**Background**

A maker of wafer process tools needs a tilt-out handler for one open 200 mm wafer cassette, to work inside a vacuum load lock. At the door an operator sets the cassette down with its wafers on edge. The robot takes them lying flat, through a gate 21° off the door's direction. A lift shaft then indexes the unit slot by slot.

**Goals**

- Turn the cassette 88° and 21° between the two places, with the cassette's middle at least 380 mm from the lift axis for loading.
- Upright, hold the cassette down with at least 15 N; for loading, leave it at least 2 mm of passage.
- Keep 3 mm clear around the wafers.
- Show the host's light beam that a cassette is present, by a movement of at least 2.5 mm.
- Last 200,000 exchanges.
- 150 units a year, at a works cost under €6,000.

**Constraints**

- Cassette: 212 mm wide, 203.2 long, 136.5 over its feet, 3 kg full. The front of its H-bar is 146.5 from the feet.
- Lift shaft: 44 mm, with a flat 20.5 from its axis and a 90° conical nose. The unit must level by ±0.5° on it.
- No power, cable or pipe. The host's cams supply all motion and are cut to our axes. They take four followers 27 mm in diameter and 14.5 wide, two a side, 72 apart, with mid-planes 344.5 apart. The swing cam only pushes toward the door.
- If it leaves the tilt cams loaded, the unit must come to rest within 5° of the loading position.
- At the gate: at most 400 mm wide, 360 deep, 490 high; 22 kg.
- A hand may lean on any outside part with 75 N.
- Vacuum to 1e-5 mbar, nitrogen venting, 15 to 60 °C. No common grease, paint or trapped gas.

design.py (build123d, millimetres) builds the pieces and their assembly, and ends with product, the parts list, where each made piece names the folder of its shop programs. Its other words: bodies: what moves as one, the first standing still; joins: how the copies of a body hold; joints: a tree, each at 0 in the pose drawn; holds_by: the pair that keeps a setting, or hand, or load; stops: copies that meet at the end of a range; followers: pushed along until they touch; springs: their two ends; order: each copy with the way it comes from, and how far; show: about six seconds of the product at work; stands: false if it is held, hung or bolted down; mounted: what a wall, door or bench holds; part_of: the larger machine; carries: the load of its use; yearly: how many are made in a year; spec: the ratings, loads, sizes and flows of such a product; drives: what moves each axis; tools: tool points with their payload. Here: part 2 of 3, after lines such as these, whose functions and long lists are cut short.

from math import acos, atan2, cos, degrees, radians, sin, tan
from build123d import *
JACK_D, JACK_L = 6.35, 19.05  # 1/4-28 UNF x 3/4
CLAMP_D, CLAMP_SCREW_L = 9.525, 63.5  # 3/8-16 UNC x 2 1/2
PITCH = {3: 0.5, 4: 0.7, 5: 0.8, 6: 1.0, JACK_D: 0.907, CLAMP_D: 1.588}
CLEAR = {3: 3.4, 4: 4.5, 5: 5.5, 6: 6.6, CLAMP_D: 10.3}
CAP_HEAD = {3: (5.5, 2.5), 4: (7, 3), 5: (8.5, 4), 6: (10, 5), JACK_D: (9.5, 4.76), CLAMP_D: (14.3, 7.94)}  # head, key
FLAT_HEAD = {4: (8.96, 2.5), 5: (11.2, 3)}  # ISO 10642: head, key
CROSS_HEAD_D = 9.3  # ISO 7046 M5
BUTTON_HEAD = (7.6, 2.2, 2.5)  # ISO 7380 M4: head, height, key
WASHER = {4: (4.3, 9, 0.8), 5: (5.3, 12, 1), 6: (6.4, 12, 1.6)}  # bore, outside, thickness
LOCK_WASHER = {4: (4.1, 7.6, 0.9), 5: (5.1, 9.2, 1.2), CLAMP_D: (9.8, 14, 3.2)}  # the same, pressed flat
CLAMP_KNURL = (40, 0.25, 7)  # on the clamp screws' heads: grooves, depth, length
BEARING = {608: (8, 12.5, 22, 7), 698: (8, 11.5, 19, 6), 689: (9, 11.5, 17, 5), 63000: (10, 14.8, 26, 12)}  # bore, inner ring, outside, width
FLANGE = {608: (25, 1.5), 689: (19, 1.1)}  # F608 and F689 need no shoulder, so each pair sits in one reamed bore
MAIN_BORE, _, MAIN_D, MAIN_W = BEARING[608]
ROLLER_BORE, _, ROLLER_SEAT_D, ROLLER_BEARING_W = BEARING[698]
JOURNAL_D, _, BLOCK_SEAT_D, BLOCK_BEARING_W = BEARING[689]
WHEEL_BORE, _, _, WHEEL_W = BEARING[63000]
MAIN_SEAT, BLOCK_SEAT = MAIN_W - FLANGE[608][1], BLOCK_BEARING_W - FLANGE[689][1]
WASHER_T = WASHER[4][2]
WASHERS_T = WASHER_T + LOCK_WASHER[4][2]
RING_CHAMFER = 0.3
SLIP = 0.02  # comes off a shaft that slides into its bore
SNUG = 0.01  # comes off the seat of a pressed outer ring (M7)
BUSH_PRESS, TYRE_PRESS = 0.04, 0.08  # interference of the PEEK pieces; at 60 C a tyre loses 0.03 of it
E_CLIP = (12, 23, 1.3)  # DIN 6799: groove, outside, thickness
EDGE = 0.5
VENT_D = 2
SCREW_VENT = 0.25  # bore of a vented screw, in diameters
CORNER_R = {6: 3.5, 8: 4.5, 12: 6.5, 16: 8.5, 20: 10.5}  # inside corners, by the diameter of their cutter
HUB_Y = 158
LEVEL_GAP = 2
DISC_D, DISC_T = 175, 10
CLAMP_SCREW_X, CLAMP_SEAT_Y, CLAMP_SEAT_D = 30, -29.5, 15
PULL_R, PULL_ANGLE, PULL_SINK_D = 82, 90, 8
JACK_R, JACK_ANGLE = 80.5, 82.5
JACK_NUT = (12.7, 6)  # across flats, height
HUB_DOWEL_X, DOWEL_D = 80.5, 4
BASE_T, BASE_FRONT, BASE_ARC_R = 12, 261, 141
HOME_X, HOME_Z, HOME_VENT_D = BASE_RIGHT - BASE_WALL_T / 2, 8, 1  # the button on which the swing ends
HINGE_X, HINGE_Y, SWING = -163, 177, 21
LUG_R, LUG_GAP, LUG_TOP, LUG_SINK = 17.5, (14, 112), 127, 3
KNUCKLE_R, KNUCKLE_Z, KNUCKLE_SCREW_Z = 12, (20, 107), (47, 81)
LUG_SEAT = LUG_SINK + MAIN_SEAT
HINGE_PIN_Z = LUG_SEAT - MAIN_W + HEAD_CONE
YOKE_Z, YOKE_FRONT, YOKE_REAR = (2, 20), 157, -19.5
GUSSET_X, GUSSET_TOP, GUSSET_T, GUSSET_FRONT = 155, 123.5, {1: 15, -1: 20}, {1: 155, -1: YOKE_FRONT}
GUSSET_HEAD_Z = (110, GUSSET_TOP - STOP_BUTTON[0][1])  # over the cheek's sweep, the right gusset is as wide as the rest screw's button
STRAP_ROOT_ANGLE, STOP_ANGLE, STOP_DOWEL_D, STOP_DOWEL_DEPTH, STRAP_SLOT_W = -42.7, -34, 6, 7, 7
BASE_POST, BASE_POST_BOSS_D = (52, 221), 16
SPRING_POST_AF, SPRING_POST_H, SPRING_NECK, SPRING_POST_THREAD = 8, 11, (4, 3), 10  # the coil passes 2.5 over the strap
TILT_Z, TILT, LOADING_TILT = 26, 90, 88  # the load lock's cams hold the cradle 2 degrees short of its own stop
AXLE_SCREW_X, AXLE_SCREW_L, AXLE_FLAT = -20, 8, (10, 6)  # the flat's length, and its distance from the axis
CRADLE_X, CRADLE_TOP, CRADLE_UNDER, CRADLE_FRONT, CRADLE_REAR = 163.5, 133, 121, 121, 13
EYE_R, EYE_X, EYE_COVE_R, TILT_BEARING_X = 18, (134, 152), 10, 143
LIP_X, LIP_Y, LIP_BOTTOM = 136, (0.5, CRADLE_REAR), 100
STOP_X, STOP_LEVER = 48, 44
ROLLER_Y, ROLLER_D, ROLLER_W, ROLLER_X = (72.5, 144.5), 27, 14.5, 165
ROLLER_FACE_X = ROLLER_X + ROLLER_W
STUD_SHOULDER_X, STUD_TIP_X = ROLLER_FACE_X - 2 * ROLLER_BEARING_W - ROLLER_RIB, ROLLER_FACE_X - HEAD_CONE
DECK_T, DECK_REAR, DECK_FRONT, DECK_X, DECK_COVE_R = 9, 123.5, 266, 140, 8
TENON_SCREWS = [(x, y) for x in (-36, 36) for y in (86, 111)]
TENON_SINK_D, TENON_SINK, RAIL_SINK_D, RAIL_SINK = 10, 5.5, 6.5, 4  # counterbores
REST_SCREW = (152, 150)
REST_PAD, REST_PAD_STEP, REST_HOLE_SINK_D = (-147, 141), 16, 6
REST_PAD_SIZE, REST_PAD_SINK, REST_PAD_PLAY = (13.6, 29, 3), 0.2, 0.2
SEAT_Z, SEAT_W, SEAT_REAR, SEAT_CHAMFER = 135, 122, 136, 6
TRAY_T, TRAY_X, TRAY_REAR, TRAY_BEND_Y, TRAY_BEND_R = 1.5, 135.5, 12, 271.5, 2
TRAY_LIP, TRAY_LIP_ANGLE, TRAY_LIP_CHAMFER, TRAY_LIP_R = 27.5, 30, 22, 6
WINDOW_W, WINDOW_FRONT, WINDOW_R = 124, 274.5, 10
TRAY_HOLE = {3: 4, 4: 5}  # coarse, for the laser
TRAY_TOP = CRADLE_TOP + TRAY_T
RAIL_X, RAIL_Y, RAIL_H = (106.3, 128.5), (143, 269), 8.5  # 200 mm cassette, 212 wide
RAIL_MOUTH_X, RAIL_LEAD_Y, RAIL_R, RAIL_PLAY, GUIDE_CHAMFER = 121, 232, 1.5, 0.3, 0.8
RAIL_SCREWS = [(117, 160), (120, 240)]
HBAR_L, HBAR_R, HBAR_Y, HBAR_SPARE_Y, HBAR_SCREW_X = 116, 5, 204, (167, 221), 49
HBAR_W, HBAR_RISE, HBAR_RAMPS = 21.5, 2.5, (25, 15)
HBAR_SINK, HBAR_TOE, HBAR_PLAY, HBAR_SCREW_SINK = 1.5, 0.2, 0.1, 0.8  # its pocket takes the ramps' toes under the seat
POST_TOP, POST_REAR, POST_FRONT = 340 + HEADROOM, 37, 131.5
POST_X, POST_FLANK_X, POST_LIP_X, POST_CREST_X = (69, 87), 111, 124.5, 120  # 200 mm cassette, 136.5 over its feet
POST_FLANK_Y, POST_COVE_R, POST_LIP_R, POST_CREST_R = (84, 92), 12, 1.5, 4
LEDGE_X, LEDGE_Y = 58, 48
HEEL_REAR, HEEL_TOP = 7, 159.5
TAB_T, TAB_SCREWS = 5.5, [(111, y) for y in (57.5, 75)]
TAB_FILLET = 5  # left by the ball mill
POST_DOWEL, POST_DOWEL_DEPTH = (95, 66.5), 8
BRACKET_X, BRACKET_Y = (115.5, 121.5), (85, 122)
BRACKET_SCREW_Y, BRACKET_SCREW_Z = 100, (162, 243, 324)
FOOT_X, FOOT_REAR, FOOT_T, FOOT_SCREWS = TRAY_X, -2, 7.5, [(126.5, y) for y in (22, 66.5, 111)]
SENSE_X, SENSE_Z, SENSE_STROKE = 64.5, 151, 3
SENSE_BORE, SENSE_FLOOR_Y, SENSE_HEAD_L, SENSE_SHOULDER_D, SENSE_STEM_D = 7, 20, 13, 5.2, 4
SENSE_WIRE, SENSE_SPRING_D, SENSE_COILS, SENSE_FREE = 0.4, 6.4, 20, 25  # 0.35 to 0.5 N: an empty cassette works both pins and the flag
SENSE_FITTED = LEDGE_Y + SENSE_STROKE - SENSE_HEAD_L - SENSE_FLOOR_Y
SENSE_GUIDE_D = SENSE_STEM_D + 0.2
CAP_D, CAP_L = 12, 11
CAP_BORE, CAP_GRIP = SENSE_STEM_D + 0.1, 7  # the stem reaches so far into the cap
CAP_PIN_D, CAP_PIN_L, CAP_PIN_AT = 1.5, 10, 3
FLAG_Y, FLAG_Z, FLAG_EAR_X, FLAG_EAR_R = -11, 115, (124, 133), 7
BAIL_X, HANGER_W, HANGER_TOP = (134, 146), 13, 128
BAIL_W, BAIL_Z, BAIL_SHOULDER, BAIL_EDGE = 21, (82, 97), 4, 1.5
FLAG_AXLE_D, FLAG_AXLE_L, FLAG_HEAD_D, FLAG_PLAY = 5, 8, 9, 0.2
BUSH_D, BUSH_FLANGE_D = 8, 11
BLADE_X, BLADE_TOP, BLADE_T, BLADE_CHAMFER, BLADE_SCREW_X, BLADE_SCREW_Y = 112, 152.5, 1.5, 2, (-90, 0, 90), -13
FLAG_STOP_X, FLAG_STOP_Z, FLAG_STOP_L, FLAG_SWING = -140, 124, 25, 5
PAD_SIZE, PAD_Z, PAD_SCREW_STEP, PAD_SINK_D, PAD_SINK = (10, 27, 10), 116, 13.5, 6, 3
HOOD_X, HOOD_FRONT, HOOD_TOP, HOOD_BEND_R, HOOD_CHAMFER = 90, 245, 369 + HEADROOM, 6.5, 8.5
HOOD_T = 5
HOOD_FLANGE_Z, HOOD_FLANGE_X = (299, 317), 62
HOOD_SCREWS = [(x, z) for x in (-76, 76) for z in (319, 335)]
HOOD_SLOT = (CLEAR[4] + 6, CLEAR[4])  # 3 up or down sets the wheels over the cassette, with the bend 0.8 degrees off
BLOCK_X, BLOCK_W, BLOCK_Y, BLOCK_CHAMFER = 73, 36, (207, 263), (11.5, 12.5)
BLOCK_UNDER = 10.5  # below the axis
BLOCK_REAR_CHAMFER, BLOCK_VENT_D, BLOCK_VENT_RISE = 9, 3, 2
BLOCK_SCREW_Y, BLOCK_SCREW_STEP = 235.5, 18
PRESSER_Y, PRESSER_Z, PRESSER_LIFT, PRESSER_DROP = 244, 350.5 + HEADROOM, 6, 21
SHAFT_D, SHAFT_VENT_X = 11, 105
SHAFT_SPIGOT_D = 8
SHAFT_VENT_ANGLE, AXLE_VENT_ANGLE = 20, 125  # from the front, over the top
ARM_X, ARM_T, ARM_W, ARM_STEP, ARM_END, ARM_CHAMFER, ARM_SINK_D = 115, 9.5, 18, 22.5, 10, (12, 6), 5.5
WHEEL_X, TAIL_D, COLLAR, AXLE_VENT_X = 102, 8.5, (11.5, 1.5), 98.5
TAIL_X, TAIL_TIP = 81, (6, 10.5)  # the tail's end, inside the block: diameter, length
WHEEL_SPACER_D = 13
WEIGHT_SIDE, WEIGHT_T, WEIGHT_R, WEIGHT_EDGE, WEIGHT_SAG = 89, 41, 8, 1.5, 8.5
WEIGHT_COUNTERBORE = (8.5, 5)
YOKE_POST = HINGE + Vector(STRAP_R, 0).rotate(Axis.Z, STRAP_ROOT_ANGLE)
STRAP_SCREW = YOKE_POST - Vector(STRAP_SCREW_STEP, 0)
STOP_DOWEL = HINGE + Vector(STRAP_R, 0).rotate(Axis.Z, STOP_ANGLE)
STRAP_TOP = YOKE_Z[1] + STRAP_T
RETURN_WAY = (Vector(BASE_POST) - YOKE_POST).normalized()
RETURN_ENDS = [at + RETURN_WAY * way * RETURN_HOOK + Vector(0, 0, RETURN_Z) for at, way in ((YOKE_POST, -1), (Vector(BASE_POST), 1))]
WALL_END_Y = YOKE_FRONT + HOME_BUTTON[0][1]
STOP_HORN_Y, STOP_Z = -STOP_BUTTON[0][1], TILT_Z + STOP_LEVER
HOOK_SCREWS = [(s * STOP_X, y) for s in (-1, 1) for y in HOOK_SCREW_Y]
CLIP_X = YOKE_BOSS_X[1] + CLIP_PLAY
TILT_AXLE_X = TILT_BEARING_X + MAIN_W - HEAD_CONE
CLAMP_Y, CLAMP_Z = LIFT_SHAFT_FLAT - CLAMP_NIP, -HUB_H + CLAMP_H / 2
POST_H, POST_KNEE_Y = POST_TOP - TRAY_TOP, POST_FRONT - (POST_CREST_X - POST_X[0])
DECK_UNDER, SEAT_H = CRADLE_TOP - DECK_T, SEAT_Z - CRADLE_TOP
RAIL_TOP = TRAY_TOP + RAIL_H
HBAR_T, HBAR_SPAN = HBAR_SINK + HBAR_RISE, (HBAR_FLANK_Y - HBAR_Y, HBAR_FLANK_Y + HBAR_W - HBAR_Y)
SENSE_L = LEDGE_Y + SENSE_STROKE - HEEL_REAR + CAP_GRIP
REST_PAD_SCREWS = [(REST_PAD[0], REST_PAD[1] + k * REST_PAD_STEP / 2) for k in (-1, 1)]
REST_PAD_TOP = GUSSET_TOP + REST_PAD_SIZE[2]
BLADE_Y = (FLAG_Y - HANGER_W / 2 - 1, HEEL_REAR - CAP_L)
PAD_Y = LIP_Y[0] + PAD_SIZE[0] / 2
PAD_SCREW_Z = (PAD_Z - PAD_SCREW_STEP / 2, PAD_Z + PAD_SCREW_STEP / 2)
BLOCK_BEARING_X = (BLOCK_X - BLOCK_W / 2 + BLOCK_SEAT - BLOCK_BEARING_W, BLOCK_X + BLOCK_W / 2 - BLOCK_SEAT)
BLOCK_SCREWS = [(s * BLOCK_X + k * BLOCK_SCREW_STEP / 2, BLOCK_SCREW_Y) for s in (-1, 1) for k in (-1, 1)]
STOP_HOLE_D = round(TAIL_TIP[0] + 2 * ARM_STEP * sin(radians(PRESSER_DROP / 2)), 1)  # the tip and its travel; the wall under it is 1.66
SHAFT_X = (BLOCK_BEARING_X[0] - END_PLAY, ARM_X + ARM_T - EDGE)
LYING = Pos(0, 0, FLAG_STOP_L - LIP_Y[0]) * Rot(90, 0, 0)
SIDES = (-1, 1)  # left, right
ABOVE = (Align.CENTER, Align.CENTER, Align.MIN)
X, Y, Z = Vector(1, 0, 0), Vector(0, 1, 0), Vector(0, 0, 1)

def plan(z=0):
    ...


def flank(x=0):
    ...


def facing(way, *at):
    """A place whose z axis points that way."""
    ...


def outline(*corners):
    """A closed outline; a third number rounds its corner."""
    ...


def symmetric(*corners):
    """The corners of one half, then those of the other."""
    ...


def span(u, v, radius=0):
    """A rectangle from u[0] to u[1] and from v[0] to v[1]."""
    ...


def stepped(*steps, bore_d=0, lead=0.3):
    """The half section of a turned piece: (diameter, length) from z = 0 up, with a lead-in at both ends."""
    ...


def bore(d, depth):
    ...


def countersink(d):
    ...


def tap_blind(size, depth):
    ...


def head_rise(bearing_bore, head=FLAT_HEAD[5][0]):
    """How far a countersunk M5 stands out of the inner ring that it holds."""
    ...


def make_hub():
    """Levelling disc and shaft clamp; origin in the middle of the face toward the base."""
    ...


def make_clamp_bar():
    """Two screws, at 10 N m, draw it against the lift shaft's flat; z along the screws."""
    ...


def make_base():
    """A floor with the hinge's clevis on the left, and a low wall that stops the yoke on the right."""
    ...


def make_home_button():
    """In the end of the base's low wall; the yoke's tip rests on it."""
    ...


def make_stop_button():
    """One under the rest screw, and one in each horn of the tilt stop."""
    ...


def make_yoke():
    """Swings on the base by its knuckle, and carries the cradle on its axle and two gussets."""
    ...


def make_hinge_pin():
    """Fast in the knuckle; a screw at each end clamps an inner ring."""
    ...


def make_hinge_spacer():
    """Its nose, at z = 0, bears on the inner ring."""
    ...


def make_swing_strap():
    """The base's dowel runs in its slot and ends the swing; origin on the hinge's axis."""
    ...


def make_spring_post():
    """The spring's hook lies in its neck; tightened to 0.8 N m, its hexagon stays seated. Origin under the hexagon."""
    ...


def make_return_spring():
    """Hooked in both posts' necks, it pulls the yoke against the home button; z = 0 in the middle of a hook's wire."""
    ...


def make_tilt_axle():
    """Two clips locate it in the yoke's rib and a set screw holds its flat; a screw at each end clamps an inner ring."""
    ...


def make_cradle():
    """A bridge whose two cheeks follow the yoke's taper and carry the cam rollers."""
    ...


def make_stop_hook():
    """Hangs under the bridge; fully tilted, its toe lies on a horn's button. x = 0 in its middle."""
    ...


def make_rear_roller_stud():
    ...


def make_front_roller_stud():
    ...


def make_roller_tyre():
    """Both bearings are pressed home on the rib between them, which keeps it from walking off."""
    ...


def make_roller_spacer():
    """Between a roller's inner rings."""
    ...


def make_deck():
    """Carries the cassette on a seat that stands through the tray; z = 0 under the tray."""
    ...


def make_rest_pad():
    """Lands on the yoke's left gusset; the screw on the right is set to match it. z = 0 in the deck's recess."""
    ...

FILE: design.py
def make_tray():
    """Cover sheet with a window for the seat and a lip turned down as a lead-in; z = 0 at its underside."""
    bend = Axis((0, TRAY_BEND_Y, -TRAY_BEND_R), -X)
    on_lip = Pos(bend.position) * Rot(-TRAY_LIP_ANGLE, 0, 0) * Pos(0, 0, TRAY_BEND_R)
    across = (-WINDOW_W / 2, WINDOW_W / 2)
    with BuildPart() as tray:
        extrude(span((-TRAY_X, TRAY_X), (TRAY_REAR, TRAY_BEND_Y)), TRAY_T)
        revolve(tray.faces().sort_by(Axis.Y)[-1], bend, TRAY_LIP_ANGLE)
        lip = symmetric((TRAY_X, 0), (TRAY_X, TRAY_LIP - TRAY_LIP_CHAMFER, TRAY_LIP_R), (TRAY_X - TRAY_LIP_CHAMFER, TRAY_LIP, TRAY_LIP_R))
        extrude(on_lip * outline(*lip), TRAY_T)
        # the window runs out through the bend
        extrude(span(across, (SEAT_REAR - 1, DECK_FRONT), WINDOW_R), TRAY_T, mode=Mode.SUBTRACT)
        on_bend = Pos(0, WINDOW_FRONT, -EDGE) * Rot(-TRAY_LIP_ANGLE / 2, 0, 0)
        extrude(on_bend * span(across, (-4 * WINDOW_R, 0), WINDOW_R), 15, both=True, mode=Mode.SUBTRACT)
        with Locations(*[(s * x, y) for s in SIDES for x, y in (*FOOT_SCREWS, POST_DOWEL)]):
            Hole(TRAY_HOLE[4] / 2)
        with Locations(*[(s * x, y) for s in SIDES for x, y in RAIL_SCREWS]):
            Hole(TRAY_HOLE[3] / 2)
    return tray.part


def make_right_rail():
    """Side guide with a flared mouth; its tail runs under the post's tab. z = 0 on the tray."""
    with BuildPart() as rail:
        extrude(outline(
            (RAIL_X[0], POST_REAR), (BRACKET_X[0] - RAIL_PLAY, POST_REAR), (BRACKET_X[0] - RAIL_PLAY, RAIL_Y[0], CORNER_R[6]), (RAIL_X[1], RAIL_Y[0], RAIL_R),
            (RAIL_X[1], RAIL_Y[1], RAIL_R), (RAIL_MOUTH_X, RAIL_Y[1], RAIL_R), (RAIL_X[0], RAIL_LEAD_Y)), RAIL_H)
        chamfer(rail.edges().group_by(Axis.Z)[-1], GUIDE_CHAMFER)
        with Locations(*TAB_SCREWS):
            Hole(4 / 2)
        with Locations(*[facing(-Z, x, y, 0) for x, y in RAIL_SCREWS]):
            tap_blind(3, 4.5)
    return rail.part


def make_left_rail():
    return mirror(make_right_rail(), Plane.YZ)


def make_h_bar_stop():
    """The cassette's H-bar slides up its long ramp on the way in, and is kept behind the short one. z = 0 in the deck's pocket."""
    (rear, front), toe = HBAR_SPAN, HBAR_SINK - HBAR_TOE
    rear_run, front_run = ((HBAR_T - toe) / tan(radians(angle)) for angle in HBAR_RAMPS)
    with BuildPart() as stop:
        extrude(span((-HBAR_L / 2, HBAR_L / 2), HBAR_SPAN, HBAR_R), HBAR_T)
        for edge, crest in ((rear, rear + rear_run), (front, front - front_run)):
            extrude(flank() * outline((edge, toe), (crest, HBAR_T), (edge, HBAR_T)), HBAR_L, both=True, mode=Mode.SUBTRACT)
        with Locations(*[(s * HBAR_SCREW_X, 0, HBAR_T) for s in SIDES]):
            Hole(CLEAR[4] / 2)
            countersink(FLAT_HEAD[4][0] + 2 * HBAR_SCREW_SINK)
    return stop.part


def make_right_post():
    """Its 45 degree slope centres the cassette, and its ledge takes the cassette's foot. z = 0 on the tray."""
    tab_top = RAIL_H + TAB_T
    with BuildPart() as post:
        extrude(outline(
            (LEDGE_X, POST_REAR), (POST_X[1], POST_REAR), (POST_X[1], POST_FLANK_Y[0], POST_COVE_R), (POST_FLANK_X, POST_FLANK_Y[1], POST_CREST_R),
            (BRACKET_X[0], POST_FLANK_Y[1]), (BRACKET_X[0], BRACKET_Y[1]), (POST_LIP_X, BRACKET_Y[1], POST_LIP_R), (POST_LIP_X, POST_FRONT, POST_LIP_R),
            (POST_CREST_X, POST_FRONT, POST_CREST_R), (POST_X[0], POST_KNEE_Y), (POST_X[0], LEDGE_Y), (LEDGE_X, LEDGE_Y)), POST_H)
        chamfer(post.edges().group_by(Axis.Z)[-1], EDGE)
        extrude(span((LEDGE_X, POST_X[1]), (HEEL_REAR, POST_REAR)), HEEL_TOP - TRAY_TOP)
        # tab over the rail's tail
        extrude(span((POST_X[1], BRACKET_X[0]), (POST_REAR, POST_FLANK_Y[1])), tab_top)
        rim = post.edges().filter_by(Plane.XY).filter_by_position(Axis.Z, tab_top - 0.1, tab_top + 0.1)
        fillet([e for e in rim if e.center().Y > POST_REAR + 1 and e.center().X < BRACKET_X[0] - 1], TAB_FILLET)
        extrude(span((RAIL_X[0] - RAIL_PLAY, POST_LIP_X), (POST_REAR, POST_FRONT)), RAIL_H, mode=Mode.SUBTRACT)
        with Locations(*TAB_SCREWS):
            Hole(CLEAR[4] / 2)
        with Locations(facing(-Z, *POST_DOWEL, 0)):
            bore(DOWEL_D + 0.1, POST_DOWEL_DEPTH)
        with Locations(*[facing(X, BRACKET_X[0], BRACKET_SCREW_Y, z - TRAY_TOP) for z in BRACKET_SCREW_Z]):
            tap_blind(5, 12)
        with Locations(*[facing(-Y, x, POST_REAR, z - TRAY_TOP) for x, z in HOOD_SCREWS if x > 0]):
            tap_blind(4, 10)
        # sensing pin's bore
        with Locations(facing(Y, SENSE_X, LEDGE_Y, SENSE_Z - TRAY_TOP)):
            bore(SENSE_BORE, LEDGE_Y - SENSE_FLOOR_Y)
            bore(SENSE_GUIDE_D, LEDGE_Y - HEEL_REAR)
    return post.part


def make_left_post():
    return mirror(make_right_post(), Plane.YZ)


def make_right_bracket():
    """Upright and foot that hold a post square on the cradle. z = 0 on the tray."""
    with BuildPart() as bracket:
        upright = outline((FOOT_REAR, 0), (BRACKET_Y[1], 0), (BRACKET_Y[1], POST_H), (BRACKET_Y[0], POST_H), (BRACKET_Y[0], FOOT_T, CORNER_R[12]), (FOOT_REAR, FOOT_T))
        extrude(flank(BRACKET_X[0]) * upright, BRACKET_X[1] - BRACKET_X[0])
        extrude(span((BRACKET_X[0], FOOT_X), (FOOT_REAR, BRACKET_Y[1])), FOOT_T)
        with Locations(*FOOT_SCREWS):
            Hole(CLEAR[4] / 2)
        with Locations(*[facing(X, BRACKET_X[1], BRACKET_SCREW_Y, z - TRAY_TOP) for z in BRACKET_SCREW_Z]):
            Hole(CLEAR[5] / 2)
    return bracket.part


def make_left_bracket():
    return mirror(make_right_bracket(), Plane.YZ)


# ---------------------------------------------------------------- cassette sensing


def make_sensing_pin():
    """Head at z = 0, under the cassette's foot; the shoulder ends its stroke, and a cross pin keeps the cap on its stem."""
    head, shoulder = (SENSE_BORE - 0.2, SENSE_HEAD_L), (SENSE_SHOULDER_D, SENSE_FITTED - SENSE_STROKE)
    with BuildPart() as pin:
        revolve(stepped(head, shoulder, (SENSE_STEM_D, SENSE_L - head[1] - shoulder[1]), lead=EDGE), Axis.Z)
        with Locations(facing(X, 0, 0, SENSE_L - CAP_GRIP + CAP_PIN_AT)):
            Hole(CAP_PIN_D / 2)
    return pin.part


def make_pin_cap():
    with BuildPart() as cap:
        Cylinder(CAP_D / 2, CAP_L - CAP_D / 2, align=ABOVE)
        with Locations((0, 0, CAP_L - CAP_D / 2)):
            Sphere(CAP_D / 2, arc_size1=0, align=ABOVE)
        with Locations(facing(-Z, 0, 0, 0)):
            bore(CAP_BORE, CAP_GRIP + EDGE)
        with Locations(facing(X, 0, 0, CAP_PIN_AT)):
            Hole(CAP_PIN_D / 2)
    return cap.part


def make_pin_spring():
    return make_ring(SENSE_SPRING_D - 2 * SENSE_WIRE, SENSE_SPRING_D, SENSE_FITTED)


def make_flag_bail():
    """Two hangers and the bar whose weight returns the flag; origin on its axis."""
    bottom, shoulder, top = BAIL_Z[0] - FLAG_Z, BAIL_Z[1] - FLAG_Z, HANGER_TOP - FLAG_Z
    with BuildPart() as bail:
        section = symmetric((BAIL_W / 2, bottom, BAIL_EDGE), (BAIL_W / 2, shoulder - BAIL_SHOULDER), (HANGER_W / 2, shoulder), (HANGER_W / 2, top))
        extrude(flank() * outline(*section), BAIL_X[1], both=True)
        extrude(flank() * span((-BAIL_W, BAIL_W), (shoulder, top)), BAIL_X[0], both=True, mode=Mode.SUBTRACT)
        with Locations(*[facing(X * s, s * BAIL_X[1], 0, 0) for s in SIDES]):
            bore(BUSH_D, BAIL_X[1] - BAIL_X[0])
            bore(FLAG_HEAD_D + 1, BAIL_X[1] - FLAG_EAR_X[1] - FLAG_AXLE_L + FLAG_PLAY)
        with Locations(facing(Y, FLAG_STOP_X, 0, FLAG_STOP_Z - FLAG_Z)):
            Hole(4 / 2)
        with Locations(*[(x, BLADE_SCREW_Y - FLAG_Y, shoulder) for x in BLADE_SCREW_X]):
            tap_blind(3, 8)
    return bail.part


def make_flag_blade():
    """Stands up from the bail behind the pins' caps; z = 0 on the bail."""
    (rear, front), height = BLADE_Y, BLADE_TOP - BAIL_Z[1]
    with BuildPart() as blade:
        section = outline((rear, 0), (front, 0, 2 * BLADE_T), (front, height), (front - BLADE_T, height), (front - BLADE_T, BLADE_T, BLADE_T), (rear, BLADE_T))
        extrude(flank() * section, BLADE_X, both=True)
        chamfer(blade.edges().filter_by(Axis.Y).group_by(Axis.Z)[-1], BLADE_CHAMFER)
        with Locations(*[(x, BLADE_SCREW_Y) for x in BLADE_SCREW_X]):
            Hole(CLEAR[3] / 2)
    return blade.part


def make_flag_bush():
    flange = BAIL_X[0] - FLAG_EAR_X[1] - FLAG_PLAY
    with BuildPart() as bush:
        revolve(stepped((BUSH_FLANGE_D, flange), (BUSH_D + BUSH_PRESS, FLAG_AXLE_L - 2 * FLAG_PLAY - flange), bore_d=FLAG_AXLE_D + 0.1), Axis.Z)
    return bush.part


def make_flag_pad():
    """The flag's stop screw rests on its edge; z along its screws."""
    with BuildPart() as pad:
        with BuildSketch():
            RectangleRounded(*PAD_SIZE[:2], 2)
        extrude(amount=PAD_SIZE[2])
        with Locations((0, 0, PAD_SIZE[2])), GridLocations(0, PAD_SCREW_STEP, 1, 2):
            CounterBoreHole(CLEAR[3] / 2, PAD_SINK_D / 2, PAD_SINK)
    return pad.part


# ---------------------------------------------------------------- hood and pressers


def make_hood():
    """Polished plate over the cassette, bent down behind the posts; z = 0 at its top."""
    rear, bottom, knee = POST_REAR - HOOD_T, HOOD_FLANGE_Z[0] - HOOD_TOP, HOOD_FLANGE_Z[1] - HOOD_TOP
    with BuildPart() as hood:
        section = outline((HOOD_FRONT, 0), (rear, 0, HOOD_BEND_R + HOOD_T), (rear, bottom), (POST_REAR, bottom), (POST_REAR, -HOOD_T, HOOD_BEND_R), (HOOD_FRONT, -HOOD_T))
        extrude(flank() * section, HOOD_X, both=True)
        chamfer(hood.edges().filter_by(Axis.Z).group_by(Axis.Y)[-1], HOOD_CHAMFER)
        for s in SIDES:
            corner = outline((s * HOOD_X, knee), (s * HOOD_X, bottom), (s * HOOD_FLANGE_X, bottom))
            extrude(Plane.XZ.offset(-POST_REAR) * corner, HOOD_T, mode=Mode.SUBTRACT)
        with Locations(*BLOCK_SCREWS):
            Hole(CLEAR[4] / 2)
        with BuildSketch(Plane.XZ.offset(-POST_REAR)), Locations(*[(x, z - HOOD_TOP) for x, z in HOOD_SCREWS]):
            SlotOverall(*HOOD_SLOT, rotation=90)
        extrude(amount=HOOD_T, mode=Mode.SUBTRACT)
    return hood.part


def make_pivot_block():
    """One bore for a presser's two bearings, and a wide hole in which the wheel axle's tip finds both stops; origin on the axis."""
    rear, front, top = BLOCK_Y[0] - PRESSER_Y, BLOCK_Y[1] - PRESSER_Y, HOOD_TOP - HOOD_T - PRESSER_Z
    long, high = BLOCK_CHAMFER
    half, middle = radians(PRESSER_DROP / 2), PRESSER_DROP / 2 - PRESSER_LIFT
    with BuildPart() as block:
        section = outline(
            (rear, BLOCK_REAR_CHAMFER - BLOCK_UNDER), (rear + BLOCK_REAR_CHAMFER, -BLOCK_UNDER), (front - long, -BLOCK_UNDER),
            (front, high - top), (front, top - high), (front - long, top), (rear, top))
        extrude(flank() * section, BLOCK_W / 2, both=True)
        chamfer(block.edges().filter_by(Plane.YZ), EDGE)
        with Locations(facing(X, 0, 0, 0)):
            Hole((BLOCK_SEAT_D - SNUG) / 2)
        with Locations(Rot(middle, 0, 0) * facing(X, 0, -ARM_STEP * cos(half), 0)):
            Hole(STOP_HOLE_D / 2)
        with Locations(facing(Y, 0, front, BLOCK_VENT_RISE)):
            bore(BLOCK_VENT_D, front)  # vents the room between the bearings
        with Locations((0, BLOCK_SCREW_Y - PRESSER_Y, top)), GridLocations(BLOCK_SCREW_STEP, 0, 2, 1):
            tap_blind(4, 8.5)  # the cores open into the vented room between the bearings
    return block.part


def vented_end(length, vent):
    """The tapped outer end of a presser's shaft, drilled on to a cross hole."""
    with Locations((0, 0, length)):
        bore(4, 11)
        bore(4 - PITCH[4], length - vent + VENT_D)
    with Locations(facing(X, 0, 0, vent)):
        Hole(VENT_D / 2)


def make_pivot_shaft():
    """Journal in the block, body, spigot in the arm."""
    shoulder = BLOCK_BEARING_X[1] + BLOCK_BEARING_W
    with BuildPart() as shaft:
        revolve(stepped((JOURNAL_D - SLIP, shoulder - SHAFT_X[0]), (SHAFT_D, ARM_X - shoulder), (SHAFT_SPIGOT_D - SLIP, SHAFT_X[1] - ARM_X)), Axis.Z)
        with Locations(facing(-Z, 0, 0, 0)):
            tap_blind(5, 12.5)
        vented_end(SHAFT_X[1] - SHAFT_X[0], SHAFT_VENT_X - SHAFT_X[0])
    return shaft.part


def make_wheel_axle():
    """Stop tail, collar, seat for the wheel, its spacer and the arm."""
    with BuildPart() as axle:
        revolve(stepped(TAIL_TIP, (TAIL_D, WHEEL_X - COLLAR[1] - TAIL_X - TAIL_TIP[1]), COLLAR, (WHEEL_BORE - SLIP, SHAFT_X[1] - WHEEL_X)), Axis.Z)
        vented_end(SHAFT_X[1] - TAIL_X, AXLE_VENT_X - TAIL_X)
    return axle.part


def make_wheel_spacer():
    return make_ring(WHEEL_BORE + 0.1, WHEEL_SPACER_D, ARM_X - WHEEL_X - WHEEL_W)


def make_presser_arm():
    """Holds pivot shaft and wheel axle at their distance; origin on the wheel's axis, the pivot toward +x."""
    end, (long, high) = ARM_STEP + ARM_END, ARM_CHAMFER
    with BuildPart() as arm:
        extrude(outline(*symmetric((end - long, -ARM_W / 2), (end, high - ARM_W / 2), (end, ARM_W / 2 - high), (end - long, ARM_W / 2))), ARM_T)
        for x, d in ((ARM_STEP, SHAFT_SPIGOT_D), (0, WHEEL_BORE), (-ARM_STEP, 4)):
            with Locations((x, 0)):
                Hole(d / 2)
        with Locations(facing(-Z, -ARM_STEP, 0, 0)):
            countersink(ARM_SINK_D)
    return arm.part


def make_weight():
    """Origin on the middle screw, at the face toward the arm."""
    with BuildPart() as weight:
        with BuildSketch(), Locations((0, -WEIGHT_SAG)):
            RectangleRounded(WEIGHT_SIDE, WEIGHT_SIDE, WEIGHT_R)
        extrude(amount=WEIGHT_T)
        fillet(weight.edges().filter_by(Plane.XY), WEIGHT_EDGE)
        with Locations((0, 0, WEIGHT_T)), GridLocations(ARM_STEP, 0, 3, 1):
            CounterBoreHole(CLEAR[4] / 2, WEIGHT_COUNTERBORE[0] / 2, WEIGHT_COUNTERBORE[1])
    return weight.part


# ---------------------------------------------------------------- standard parts


def hexagon(across_flats, z):
    with BuildSketch(plan(z)) as sketch:
        RegularPolygon(across_flats / 2, 6, major_radius=False)
    return sketch.sketch


def make_ring(inside, outside, length):
    with BuildPart() as ring:
        Cylinder(outside / 2, length, align=ABOVE)
        Hole(inside / 2)
    return ring.part


def make_lock_washer(size):
    """Split on a slant."""
    _, outside, thickness = LOCK_WASHER[size]
    with BuildPart() as washer:
        add(make_ring(*LOCK_WASHER[size]))
        with Locations((outside / 2, 0, thickness / 2)):
            Box(outside, 0.1 * size, 2 * thickness, rotation=(15, 0, 0), mode=Mode.SUBTRACT)
    return washer.part


def shank(size, length):
    """The corners of a screw's tip."""
    return [(0, -length), (0.4 * size, -length), (size / 2, 0.1 * size - length)]


def make_cap_screw(size, length):
    head, key = CAP_HEAD[size]
    with BuildPart() as screw:
        revolve(Plane.XZ * outline(*shank(size, length), (size / 2, 0), (head / 2, 0), (head / 2, 0.9 * size), (0.45 * head, size), (0, size)), Axis.Z)
        extrude(hexagon(key, size), -0.55 * size, mode=Mode.SUBTRACT)
        Hole(SCREW_VENT * size / 2)
    return screw.part


def make_clamp_screw():
    """A cap screw with a straight knurl on its head."""
    grooves, depth, length = CLAMP_KNURL
    with BuildPart() as screw:
        add(make_cap_screw(CLAMP_D, CLAMP_SCREW_L))
        with BuildSketch(), PolarLocations(CAP_HEAD[CLAMP_D][0] / 2, grooves):
            RegularPolygon(depth, 4)
        extrude(amount=length, mode=Mode.SUBTRACT)
    return screw.part


def make_button_screw(size, length):
    head, height, key = BUTTON_HEAD
    with BuildPart() as screw:
        dome = [(head / 2, 0), (head / 2, 0.15 * height), (0.32 * head, height, 0.9 * height), (0, height)]
        revolve(Plane.XZ * outline(*shank(size, length), (size / 2, 0), *dome), Axis.Z)
        extrude(hexagon(key, height), -0.6 * height, mode=Mode.SUBTRACT)
        Hole(SCREW_VENT * size / 2)
    return screw.part


def make_flat_screw(size, length):
    head, key = FLAT_HEAD[size]
    with BuildPart() as screw:
        revolve(Plane.XZ * outline(*shank(size, length), (size / 2, (size - head) / 2), (head / 2, 0), (0, 0)), Axis.Z)
        extrude(hexagon(key, 0), -0.44 * size, mode=Mode.SUBTRACT)
        Hole(SCREW_VENT * size / 2)
    return screw.part


def make_cross_screw(size, length):
    with BuildPart() as screw:
        revolve(Plane.XZ * outline(*shank(size, length), (size / 2, (size - CROSS_HEAD_D) / 2), (CROSS_HEAD_D / 2, 0), (0, 0)), Axis.Z)
        for plane in (Plane.XZ, Plane.YZ):
            extrude(plane * outline(*symmetric((0.15 * size, -size / 2), (size / 2, 0))), 0.1 * size, both=True, mode=Mode.SUBTRACT)
    return screw.part


def make_set_screw(size, length):
    with BuildPart() as screw:
        revolve(Plane.XZ * outline(*shank(size, length), (size / 2, 0), (0, 0)), Axis.Z)
        extrude(hexagon(size / 2, 0), -0.7 * size, mode=Mode.SUBTRACT)
    return screw.part


def make_shoulder_screw():
    """Origin at the shoulder's foot."""
    with BuildPart() as screw:
        revolve(Pos(0, 0, -8) * stepped((4, 8), (FLAG_AXLE_D, FLAG_AXLE_L), (FLAG_HEAD_D, 4)), Axis.Z)
        extrude(hexagon(2.5, FLAG_AXLE_L + 4), -2.5, mode=Mode.SUBTRACT)
    return screw.part


def make_nut(size, across_flats, height):
    flat, corner = across_flats / 2, 0.6 * across_flats
    with BuildPart() as nut:
        extrude(hexagon(across_flats, 0), height)
        crown = outline((size / 2, 0), (0.97 * flat, 0), (corner, 0.13 * height), (corner, 0.87 * height), (0.97 * flat, height), (size / 2, height))
        revolve(Plane.XZ * crown, Axis.Z, mode=Mode.INTERSECT)
    return nut.part


def make_dowel(d, length):
    with BuildPart() as dowel:
        revolve(stepped((d, length), lead=d / 10), Axis.Z)
    return dowel.part


def make_e_clip():
    """Open toward +x."""
    groove, outside, thickness = E_CLIP
    with BuildPart() as clip:
        with BuildSketch():
            Circle(outside / 2)
            Circle(groove / 2, mode=Mode.SUBTRACT)
            Rectangle(outside, 0.87 * groove, align=(Align.MIN, Align.CENTER), mode=Mode.SUBTRACT)
        extrude(amount=thickness)
    return clip.part


def ball_row(number, play=0.0, mode=Mode.ADD):
    inside, _, outside, width = BEARING[number]
    with Locations((0, 0, width / 2)):
        Torus((outside + inside) / 4, 0.14 * (outside - inside) + play, mode=mode)


def make_inner_ring(number):
    inside, outside, _, width = BEARING[number]
    with BuildPart() as ring:
        Cylinder(outside / 2, width, align=ABOVE)
        Hole(inside / 2)
        chamfer(ring.edges().filter_by(GeomType.CIRCLE).group_by(SortBy.RADIUS)[0], RING_CHAMFER)
        ball_row(number)
    return ring.part


def make_outer_ring(number):
    """With its two sunken shields; a flange is at the top."""
    _, inside, outside, width = BEARING[number]
    with BuildPart() as ring:
        steps = [(outside, width - FLANGE[number][1]), FLANGE[number]] if number in FLANGE else [(outside, width)]
        revolve(stepped(*steps, bore_d=inside + 0.1, lead=RING_CHAMFER), Axis.Z)
        with Locations(facing(-Z, 0, 0, 0), facing(Z, 0, 0, width)):
            bore(0.84 * outside, 0.3)
        with BuildSketch(Plane(facing(-Z, 0, 0, 0)), plan(width)):
            Circle(0.42 * outside)
            Circle(0.38 * outside, mode=Mode.SUBTRACT)
        extrude(amount=-0.6, mode=Mode.SUBTRACT)
        ball_row(number, 0.05, Mode.SUBTRACT)
    return ring.part


# ---------------------------------------------------------------- places


def at(way, *point):
    """A copy's place, its z axis along a way of the service frame."""
    return LYING * facing(way, *point)


def pair(x, y, z):
    """A left and a right place, each facing outward."""
    return [at(X * s, s * x, y, z) for s in SIDES]


def on_hub(radius, angle, count, way, z):
    return [at(way, Vector(0, HUB_Y, z) + Vector(radius, 0).rotate(Axis.Z, angle + k * 360 / count)) for k in range(count)]


def on_rollers(*xs):
    return [at(X * s, s * x, y, TILT_Z) for s in SIDES for y in ROLLER_Y for x in xs]


def on_pressers(xs, holes, turn=0):
    """Places on both pressers, facing outward; hole 0 is the pivot, 1 the wheel, 2 the arm's end."""
    lifted = LYING * Pos(0, PRESSER_Y, PRESSER_Z) * Rot(-PRESSER_LIFT, 0, 0)
    return [lifted * facing(X * s, s * x, -k * ARM_STEP, 0) * Rot(0, 0, s * turn) for s in SIDES for x in xs for k in holes]


def hinge_ends(z, inward=True):
    """Two places on the hinge's axis, z inside each end of the clevis."""
    way = Z if inward else -Z
    return [at(way, HINGE_X, HINGE_Y, z), at(-way, HINGE_X, HINGE_Y, LUG_TOP - z)]


def block_ends():
    """The bearings' places in both pivot blocks, each facing out of its bore."""
    return [at(X * s * way, s * (BLOCK_X + way * (BLOCK_W / 2 - BLOCK_SEAT)), PRESSER_Y, PRESSER_Z) for s in SIDES for way in (-1, 1)]


def point(*p):
    return [round(v, 3) for v in (LYING * Pos(Vector(*p))).position]


def toward(way):
    return [round(v, 6) + 0 for v in Vector(way).rotate(Axis.X, 90)]


def copies(name, *numbers):
    return [f"{name}-{n}" for n in numbers]


def every(name, count):
    return copies(name, *range(1, count + 1))


def put(names, way, travel):
    return {"put": names, "from": toward(way), "travel": travel}


if __name__ == "__main__":
    washer, lock_washer = make_ring(*WASHER[4]), make_lock_washer(4)
    main_inner, main_outer = make_inner_ring(608), make_outer_ring(608)
    roller_inner, roller_outer = make_inner_ring(698), make_outer_ring(698)
    block_inner, block_outer = make_inner_ring(689), make_outer_ring(689)
    m4x14 = make_cap_screw(4, 14)
    disc_under, clamp_z = -LEVEL_GAP - DISC_T, CLAMP_Z - LEVEL_GAP
    roller_bearing_x = (STUD_SHOULDER_X, ROLLER_FACE_X - ROLLER_BEARING_W)
    shaft_washer_x, weight_x = SHAFT_X[0] - WASHER[5][2], ARM_X + ARM_T
    shaft_screw_x = shaft_washer_x - LOCK_WASHER[5][2]
    assembly = Compound(children=[
        LYING * make_base(),  # Base-1
        at(-Y, HOME_X, WALL_END_Y, HOME_Z) * make_home_button(),  # Home button-1
        at(Z, 0, HUB_Y, -LEVEL_GAP) * make_hub(),  # Hub-1

        at(Y, 0, HUB_Y + CLAMP_Y, clamp_z) * make_clamp_bar(),  # Clamp bar-1
        *[at(-Y, s * CLAMP_SCREW_X, HUB_Y + CLAMP_SEAT_Y, clamp_z) * make_lock_washer(CLAMP_D) for s in SIDES],  # Clamp washer
        *[at(-Y, s * CLAMP_SCREW_X, HUB_Y + CLAMP_SEAT_Y - LOCK_WASHER[CLAMP_D][2], clamp_z) * make_clamp_screw() for s in SIDES],  # Clamp screw
        *[p * make_dowel(DOWEL_D, 16) for p in on_hub(HUB_DOWEL_X, 0, 2, Z, disc_under + 2)],  # Hub dowel
        *[p * make_ring(*WASHER[6]) for p in on_hub(PULL_R, PULL_ANGLE, 3, Z, BASE_T)],  # Pull washer
        *[p * make_cap_screw(6, 25) for p in on_hub(PULL_R, PULL_ANGLE, 3, Z, BASE_T + WASHER[6][2])],  # Pull screw
        *[p * make_nut(JACK_D, *JACK_NUT) for p in on_hub(JACK_R, JACK_ANGLE, 3, -Z, disc_under)],  # Jack nut
        *[p * make_cap_screw(JACK_D, JACK_L) for p in on_hub(JACK_R, JACK_ANGLE, 3, -Z, -JACK_L)],  # Jack screw
        LYING * make_yoke(),  # Yoke-1
        *[p * make_stop_button() for p in (*[at(Y, s * STOP_X, STOP_HORN_Y, STOP_Z) for s in SIDES], at(Z, *REST_SCREW, GUSSET_HEAD_Z[1]))],  # Stop button
        at(Z, HINGE_X, HINGE_Y, HINGE_PIN_Z) * make_hinge_pin(),  # Hinge pin-1
        *[p * make_hinge_spacer() for p in hinge_ends(LUG_SEAT)],  # Hinge spacer
        *[p * main_inner for p in hinge_ends(LUG_SEAT, inward=False)],  # Hinge bearing inner
        *[p * main_outer for p in hinge_ends(LUG_SEAT, inward=False)],  # Hinge bearing outer
        *[p * make_flat_screw(5, 12) for p in hinge_ends(LUG_SEAT - MAIN_W - head_rise(MAIN_BORE), inward=False)],  # Hinge screw
        *[at(-X, HINGE_X - (MAIN_BORE - SLIP) / 2 - 6, HINGE_Y, z) * make_set_screw(3, 6) for z in KNUCKLE_SCREW_Z],  # Knuckle screw
        at(Z, STOP_DOWEL + Z * (BASE_T - STOP_DOWEL_DEPTH)) * make_dowel(STOP_DOWEL_D, 20),  # Stop dowel-1
        at(Z, HINGE_X, HINGE_Y, YOKE_Z[1]) * make_swing_strap(),  # Swing strap-1
        at(Z, STRAP_SCREW + Z * STRAP_TOP) * make_cap_screw(4, 10),  # Strap screw-1
        *[at(Z, Vector(p) + Z * STRAP_TOP) * make_spring_post() for p in (YOKE_POST, BASE_POST)],  # Spring post
        at(RETURN_WAY, RETURN_ENDS[0]) * make_return_spring(),  # Return spring-1
        LYING * make_cradle(),  # Cradle-1
        *[at(Z, s * STOP_X, 0, 0) * make_stop_hook() for s in SIDES],  # Stop hook
        *[at(Z, x, y, CRADLE_TOP - TENON_SINK) * make_cap_screw(5, 16) for x, y in HOOK_SCREWS],  # Hook screw
        at(X, -TILT_AXLE_X, 0, TILT_Z) * make_tilt_axle(),  # Tilt axle-1
        *[at(X, x, 0, TILT_Z) * Rot(0, 0, -90) * make_e_clip() for x in (-CLIP_X - E_CLIP[2], CLIP_X)],  # Axle clip
        at(Y, AXLE_SCREW_X, AXLE_FLAT[1] + AXLE_SCREW_L, TILT_Z) * make_set_screw(5, AXLE_SCREW_L),  # Axle set screw-1
        *[p * main_inner for p in pair(TILT_BEARING_X, 0, TILT_Z)],  # Tilt bearing inner
        *[p * main_outer for p in pair(TILT_BEARING_X, 0, TILT_Z)],  # Tilt bearing outer
        *[p * make_flat_screw(5, 12) for p in pair(TILT_BEARING_X + MAIN_W + head_rise(MAIN_BORE), 0, TILT_Z)],  # Tilt screw
        *[p * make_rear_roller_stud() for p in pair(CRADLE_X, ROLLER_Y[0], TILT_Z)],  # Rear roller stud
        *[p * make_front_roller_stud() for p in pair(CRADLE_X, ROLLER_Y[1], TILT_Z)],  # Front roller stud
        *[p * make_roller_tyre() for p in on_rollers(ROLLER_X)],  # Roller tyre
        *[p * roller_inner for p in on_rollers(*roller_bearing_x)],  # Roller bearing inner
        *[p * roller_outer for p in on_rollers(*roller_bearing_x)],  # Roller bearing outer
        *[p * make_roller_spacer() for p in on_rollers(STUD_SHOULDER_X + ROLLER_BEARING_W)],  # Roller spacer
        *[p * make_flat_screw(5, 12) for p in pair(ROLLER_FACE_X + head_rise(ROLLER_BORE), ROLLER_Y[0], TILT_Z)],  # Rear roller screw
        *[p * make_cross_screw(5, 10) for p in pair(ROLLER_FACE_X + head_rise(ROLLER_BORE, CROSS_HEAD_D), ROLLER_Y[1], TILT_Z)],  # Front roller screw
        at(Z, 0, 0, CRADLE_TOP) * make_deck(),  # Deck-1
        *[at(Z, x, y, CRADLE_TOP - TENON_SINK) * make_cap_screw(5, 12) for x, y in TENON_SCREWS],  # Deck screw
        at(-Z, *REST_PAD, REST_PAD_TOP) * make_rest_pad(),  # Rest pad-1
        *[at(-Z, x, y, GUSSET_TOP + REST_PAD_SINK) * make_flat_screw(4, 8) for x, y in REST_PAD_SCREWS],  # Rest pad screw
        at(Z, *REST_SCREW, GUSSET_TOP + 16) * make_set_screw(6, 16),  # Rest screw-1
        at(Z, *REST_SCREW, CRADLE_TOP) * make_nut(6, 10, 3),  # Rest nut-1
        at(Z, 0, 0, CRADLE_TOP) * make_tray(),  # Tray-1
        at(Z, 0, 0, TRAY_TOP) * make_left_rail(),  # Left rail-1
        at(Z, 0, 0, TRAY_TOP) * make_right_rail(),  # Right rail-1
        *[at(-Z, s * x, y, DECK_UNDER + RAIL_SINK) * make_cap_screw(3, 10) for s in SIDES for x, y in RAIL_SCREWS],  # Rail screw
        at(Z, 0, HBAR_Y, SEAT_Z - HBAR_SINK) * make_h_bar_stop(),  # H-bar stop-1
        *[at(Z, s * HBAR_SCREW_X, HBAR_Y, SEAT_Z + HBAR_RISE - HBAR_SCREW_SINK) * make_flat_screw(4, 12) for s in SIDES],  # H-bar screw
        *[at(Z, s * POST_DOWEL[0], POST_DOWEL[1], CRADLE_TOP - POST_DOWEL_DEPTH) * make_dowel(DOWEL_D, 16) for s in SIDES],  # Post dowel
        at(Z, 0, 0, TRAY_TOP) * make_left_post(),  # Left post-1
        at(Z, 0, 0, TRAY_TOP) * make_right_post(),  # Right post-1
        *[at(Z, s * x, y, RAIL_TOP + TAB_T) * washer for s in SIDES for x, y in TAB_SCREWS],  # Tab washer
        *[at(Z, s * x, y, RAIL_TOP + TAB_T + WASHER_T) * lock_washer for s in SIDES for x, y in TAB_SCREWS],  # Tab lock washer
        *[at(Z, s * x, y, RAIL_TOP + TAB_T + WASHERS_T) * m4x14 for s in SIDES for x, y in TAB_SCREWS],  # Tab screw
        at(Z, 0, 0, TRAY_TOP) * make_left_bracket(),  # Left bracket-1
        at(Z, 0, 0, TRAY_TOP) * make_right_bracket(),  # Right bracket-1
        *[at(X * s, s * BRACKET_X[1], BRACKET_SCREW_Y, z) * make_cap_screw(5, 16) for s in SIDES for z in BRACKET_SCREW_Z],  # Bracket screw
        *[at(Z, s * x, y, TRAY_TOP + FOOT_T) * washer for s in SIDES for x, y in FOOT_SCREWS],  # Foot washer
        *[at(Z, s * x, y, TRAY_TOP + FOOT_T + WASHER_T) * lock_washer for s in SIDES for x, y in FOOT_SCREWS],  # Foot lock washer
        *[at(Z, s * x, y, TRAY_TOP + FOOT_T + WASHERS_T) * make_cap_screw(4, 20) for s in SIDES for x, y in FOOT_SCREWS],  # Foot screw
        *[at(-Y, s * SENSE_X, LEDGE_Y + SENSE_STROKE, SENSE_Z) * Rot(0, 0, 90) * make_sensing_pin() for s in SIDES],  # Sensing pin
        *[at(Y, s * SENSE_X, SENSE_FLOOR_Y, SENSE_Z) * make_pin_spring() for s in SIDES],  # Pin spring
        *[at(-Y, s * SENSE_X, HEEL_REAR, SENSE_Z) * Rot(0, 0, 90) * make_pin_cap() for s in SIDES],  # Pin cap
        *[at(Z, s * SENSE_X, HEEL_REAR - CAP_PIN_AT, SENSE_Z - CAP_PIN_L / 2) * make_dowel(CAP_PIN_D, CAP_PIN_L) for s in SIDES],  # Cap pin
        at(Z, 0, FLAG_Y, FLAG_Z) * make_flag_bail(),  # Flag bail-1
        at(Z, 0, 0, BAIL_Z[1]) * make_flag_blade(),  # Flag blade-1
        *[at(Z, x, BLADE_SCREW_Y, BAIL_Z[1] + BLADE_T) * make_cap_screw(3, 8) for x in BLADE_SCREW_X],  # Blade screw
        *[p * make_flag_bush() for p in pair(FLAG_EAR_X[1] + FLAG_PLAY, FLAG_Y, FLAG_Z)],  # Flag bush
        *[p * make_shoulder_screw() for p in pair(FLAG_EAR_X[1], FLAG_Y, FLAG_Z)],  # Flag shoulder screw
        at(-Y, FLAG_STOP_X, LIP_Y[0] - FLAG_STOP_L, FLAG_STOP_Z) * make_set_screw(4, FLAG_STOP_L),  # Flag stop screw-1
        at(-Y, FLAG_STOP_X, FLAG_Y - HANGER_W / 2, FLAG_STOP_Z) * washer,  # Flag stop washer-1
        at(-Y, FLAG_STOP_X, FLAG_Y - HANGER_W / 2 - WASHER_T, FLAG_STOP_Z) * make_nut(4, 7, 3.2),  # Flag stop nut-1
        at(-X, -LIP_X, PAD_Y, PAD_Z) * make_flag_pad(),  # Flag pad-1
        *[at(-X, PAD_SINK - LIP_X - PAD_SIZE[2], PAD_Y, z) * make_cap_screw(3, 12) for z in PAD_SCREW_Z],  # Pad screw
        at(Z, 0, 0, HOOD_TOP) * make_hood(),  # Hood-1
        *[at(-Y, x, POST_REAR - HOOD_T, z) * make_button_screw(4, 12) for x, z in HOOD_SCREWS],  # Hood screw
        *[at(Z, s * BLOCK_X, PRESSER_Y, PRESSER_Z) * make_pivot_block() for s in SIDES],  # Pivot block
        *[at(Z, x, y, HOOD_TOP) * washer for x, y in BLOCK_SCREWS],  # Block washer
        *[at(Z, x, y, HOOD_TOP + WASHER_T) * lock_washer for x, y in BLOCK_SCREWS],  # Block lock washer
        *[at(Z, x, y, HOOD_TOP + WASHERS_T) * m4x14 for x, y in BLOCK_SCREWS],  # Block screw
        *[p * block_inner for p in block_ends()],  # Block bearing inner
        *[p * block_outer for p in block_ends()],  # Block bearing outer
        *[p * make_pivot_shaft() for p in on_pressers([SHAFT_X[0]], [0], SHAFT_VENT_ANGLE)],  # Pivot shaft
        *[p * make_ring(*WASHER[5]) for p in on_pressers([shaft_washer_x], [0])],  # Shaft washer
        *[p * make_lock_washer(5) for p in on_pressers([shaft_screw_x], [0])],  # Shaft lock washer
        *[p * Rot(180, 0, 0) * make_cap_screw(5, 12) for p in on_pressers([shaft_screw_x], [0])],  # Shaft screw
        *[p * make_wheel_axle() for p in on_pressers([TAIL_X], [1], AXLE_VENT_ANGLE)],  # Wheel axle
        *[p * make_inner_ring(63000) for p in on_pressers([WHEEL_X], [1])],  # Wheel bearing inner
        *[p * make_outer_ring(63000) for p in on_pressers([WHEEL_X], [1])],  # Wheel bearing outer
        *[p * make_wheel_spacer() for p in on_pressers([WHEEL_X + WHEEL_W], [1])],  # Wheel spacer
        *[p * make_presser_arm() for p in on_pressers([ARM_X], [1])],  # Presser arm
        *[p * Rot(0, 0, turn) * make_weight() for p, turn in zip(on_pressers([weight_x], [1]), (180, 0))],  # Weight
        *[p * make_cap_screw(4, 45) for p in on_pressers([weight_x + WEIGHT_T - WEIGHT_COUNTERBORE[1]], [0, 1, 2])],  # Weight screw
    ])

ALUMINIUM, STAINLESS, BEARING_STEEL = "aluminium 6061-T6", "stainless steel 304", "stainless steel 440C"
SHAFT_STEEL = "stainless steel 17-4PH"  # bar bought aged to H1150, and cut as sold
FOR_VACUUM = "shielded, with PFPE vacuum grease"
BARE, PLATED, STEEL, POLISHED, BLACK = "aluminium", "nickel", "stainless steel", "polished stainless steel", "blackened steel"
HANDS = (("left", -1, 1), ("right", 1, 2))  # name, side, number of its copies
ROLLERS = [(f"{hand} {end} roller", s, 2 * n - 2 + k) for hand, s, n in HANDS for k, end in ((1, "rear"), (2, "front"))]


def made(name, material, finish, **more):
    return {name: {"folder": name.lower().replace(" ", "_").replace("-", "_"), "material": material, "finish": finish, **more}}


def bought(what, finish, *names, **more):
    return {name: {"bought": what, "material": STAINLESS, "finish": finish, **more} for name in names}


def thread(male, d, start, end, where=(0, 0)):
    return [{"male": male, "d": d, "pitch": PITCH[d], "from": [*where, start], "to": [*where, end]}]


def rings(name, *numbers):
    return copies(f"{name} bearing inner", *numbers) + copies(f"{name} bearing outer", *numbers)


def wheel_centre(s):
    lift = radians(PRESSER_LIFT)
    return point(s * WHEEL_X, PRESSER_Y - ARM_STEP * cos(lift), PRESSER_Z + ARM_STEP * sin(lift))


HUB_THREADS = [t for d, radius, angle in ((JACK_D, JACK_R, JACK_ANGLE), (6, PULL_R, PULL_ANGLE))
               for p in PolarLocations(radius, 3, angle) for t in thread(False, d, -DISC_T, 0, (p.position.X, p.position.Y))]
BAIL_THREAD = {"male": False, "d": 4, "pitch": PITCH[4], "from": [FLAG_STOP_X, -HANGER_W / 2, FLAG_STOP_Z - FLAG_Z], "to": [FLAG_STOP_X, HANGER_W / 2, FLAG_STOP_Z - FLAG_Z]}

product = {
    "name": "Tilt-out handler for a 200 mm wafer cassette",
    "yearly": 150,
    "part_of": "vacuum load lock",
    "stands": False,
    "mounted": ["Hub-1"],
    "pieces": {
        **made("Base", ALUMINIUM, BARE, threads=thread(False, 4, STRAP_TOP - SPRING_POST_THREAD - 2, STRAP_TOP, BASE_POST)),
        **made("Home button", "PEEK", "#b9ab8f plastic"),
        **made("Hub", ALUMINIUM, PLATED, threads=HUB_THREADS),
        **made("Clamp bar", STAINLESS, STEEL),
        **made("Yoke", ALUMINIUM, BARE, threads=thread(False, 4, *YOKE_Z, (YOKE_POST.X, YOKE_POST.Y))),
        **made("Stop button", "PEEK", "#b9ab8f plastic"),
        **made("Hinge pin", SHAFT_STEEL, STEEL),
        **made("Hinge spacer", STAINLESS, STEEL),
        **made("Swing strap", STAINLESS, STEEL),
        **made("Spring post", STAINLESS, STEEL, threads=thread(True, 4, 0, -SPRING_POST_THREAD)),
        **made("Return spring", STAINLESS, STEEL),
        **made("Cradle", ALUMINIUM, BARE),
        **made("Stop hook", ALUMINIUM, BARE),
        **made("Tilt axle", SHAFT_STEEL, STEEL),
        **made("Rear roller stud", SHAFT_STEEL, STEEL),
        **made("Front roller stud", SHAFT_STEEL, STEEL),
        **made("Roller tyre", "PEEK ESD", "black plastic"),
        **made("Roller spacer", STAINLESS, STEEL),
        **made("Deck", ALUMINIUM, PLATED, threads=thread(False, 6, -DECK_T, 0, REST_SCREW)),
        **made("Rest pad", "PEEK", "#b9ab8f plastic"),
        **made("Tray", STAINLESS, POLISHED),
        **made("Left rail", STAINLESS, STEEL),
        **made("Right rail", STAINLESS, STEEL),
        **made("H-bar stop", STAINLESS, STEEL),
        **made("Left post", ALUMINIUM, PLATED),
        **made("Right post", ALUMINIUM, PLATED),
        **made("Left bracket", ALUMINIUM, BARE),
        **made("Right bracket", ALUMINIUM, BARE),
        **made("Sensing pin", "PEEK", "#b9ab8f plastic"),
        **made("Pin spring", STAINLESS, STEEL),
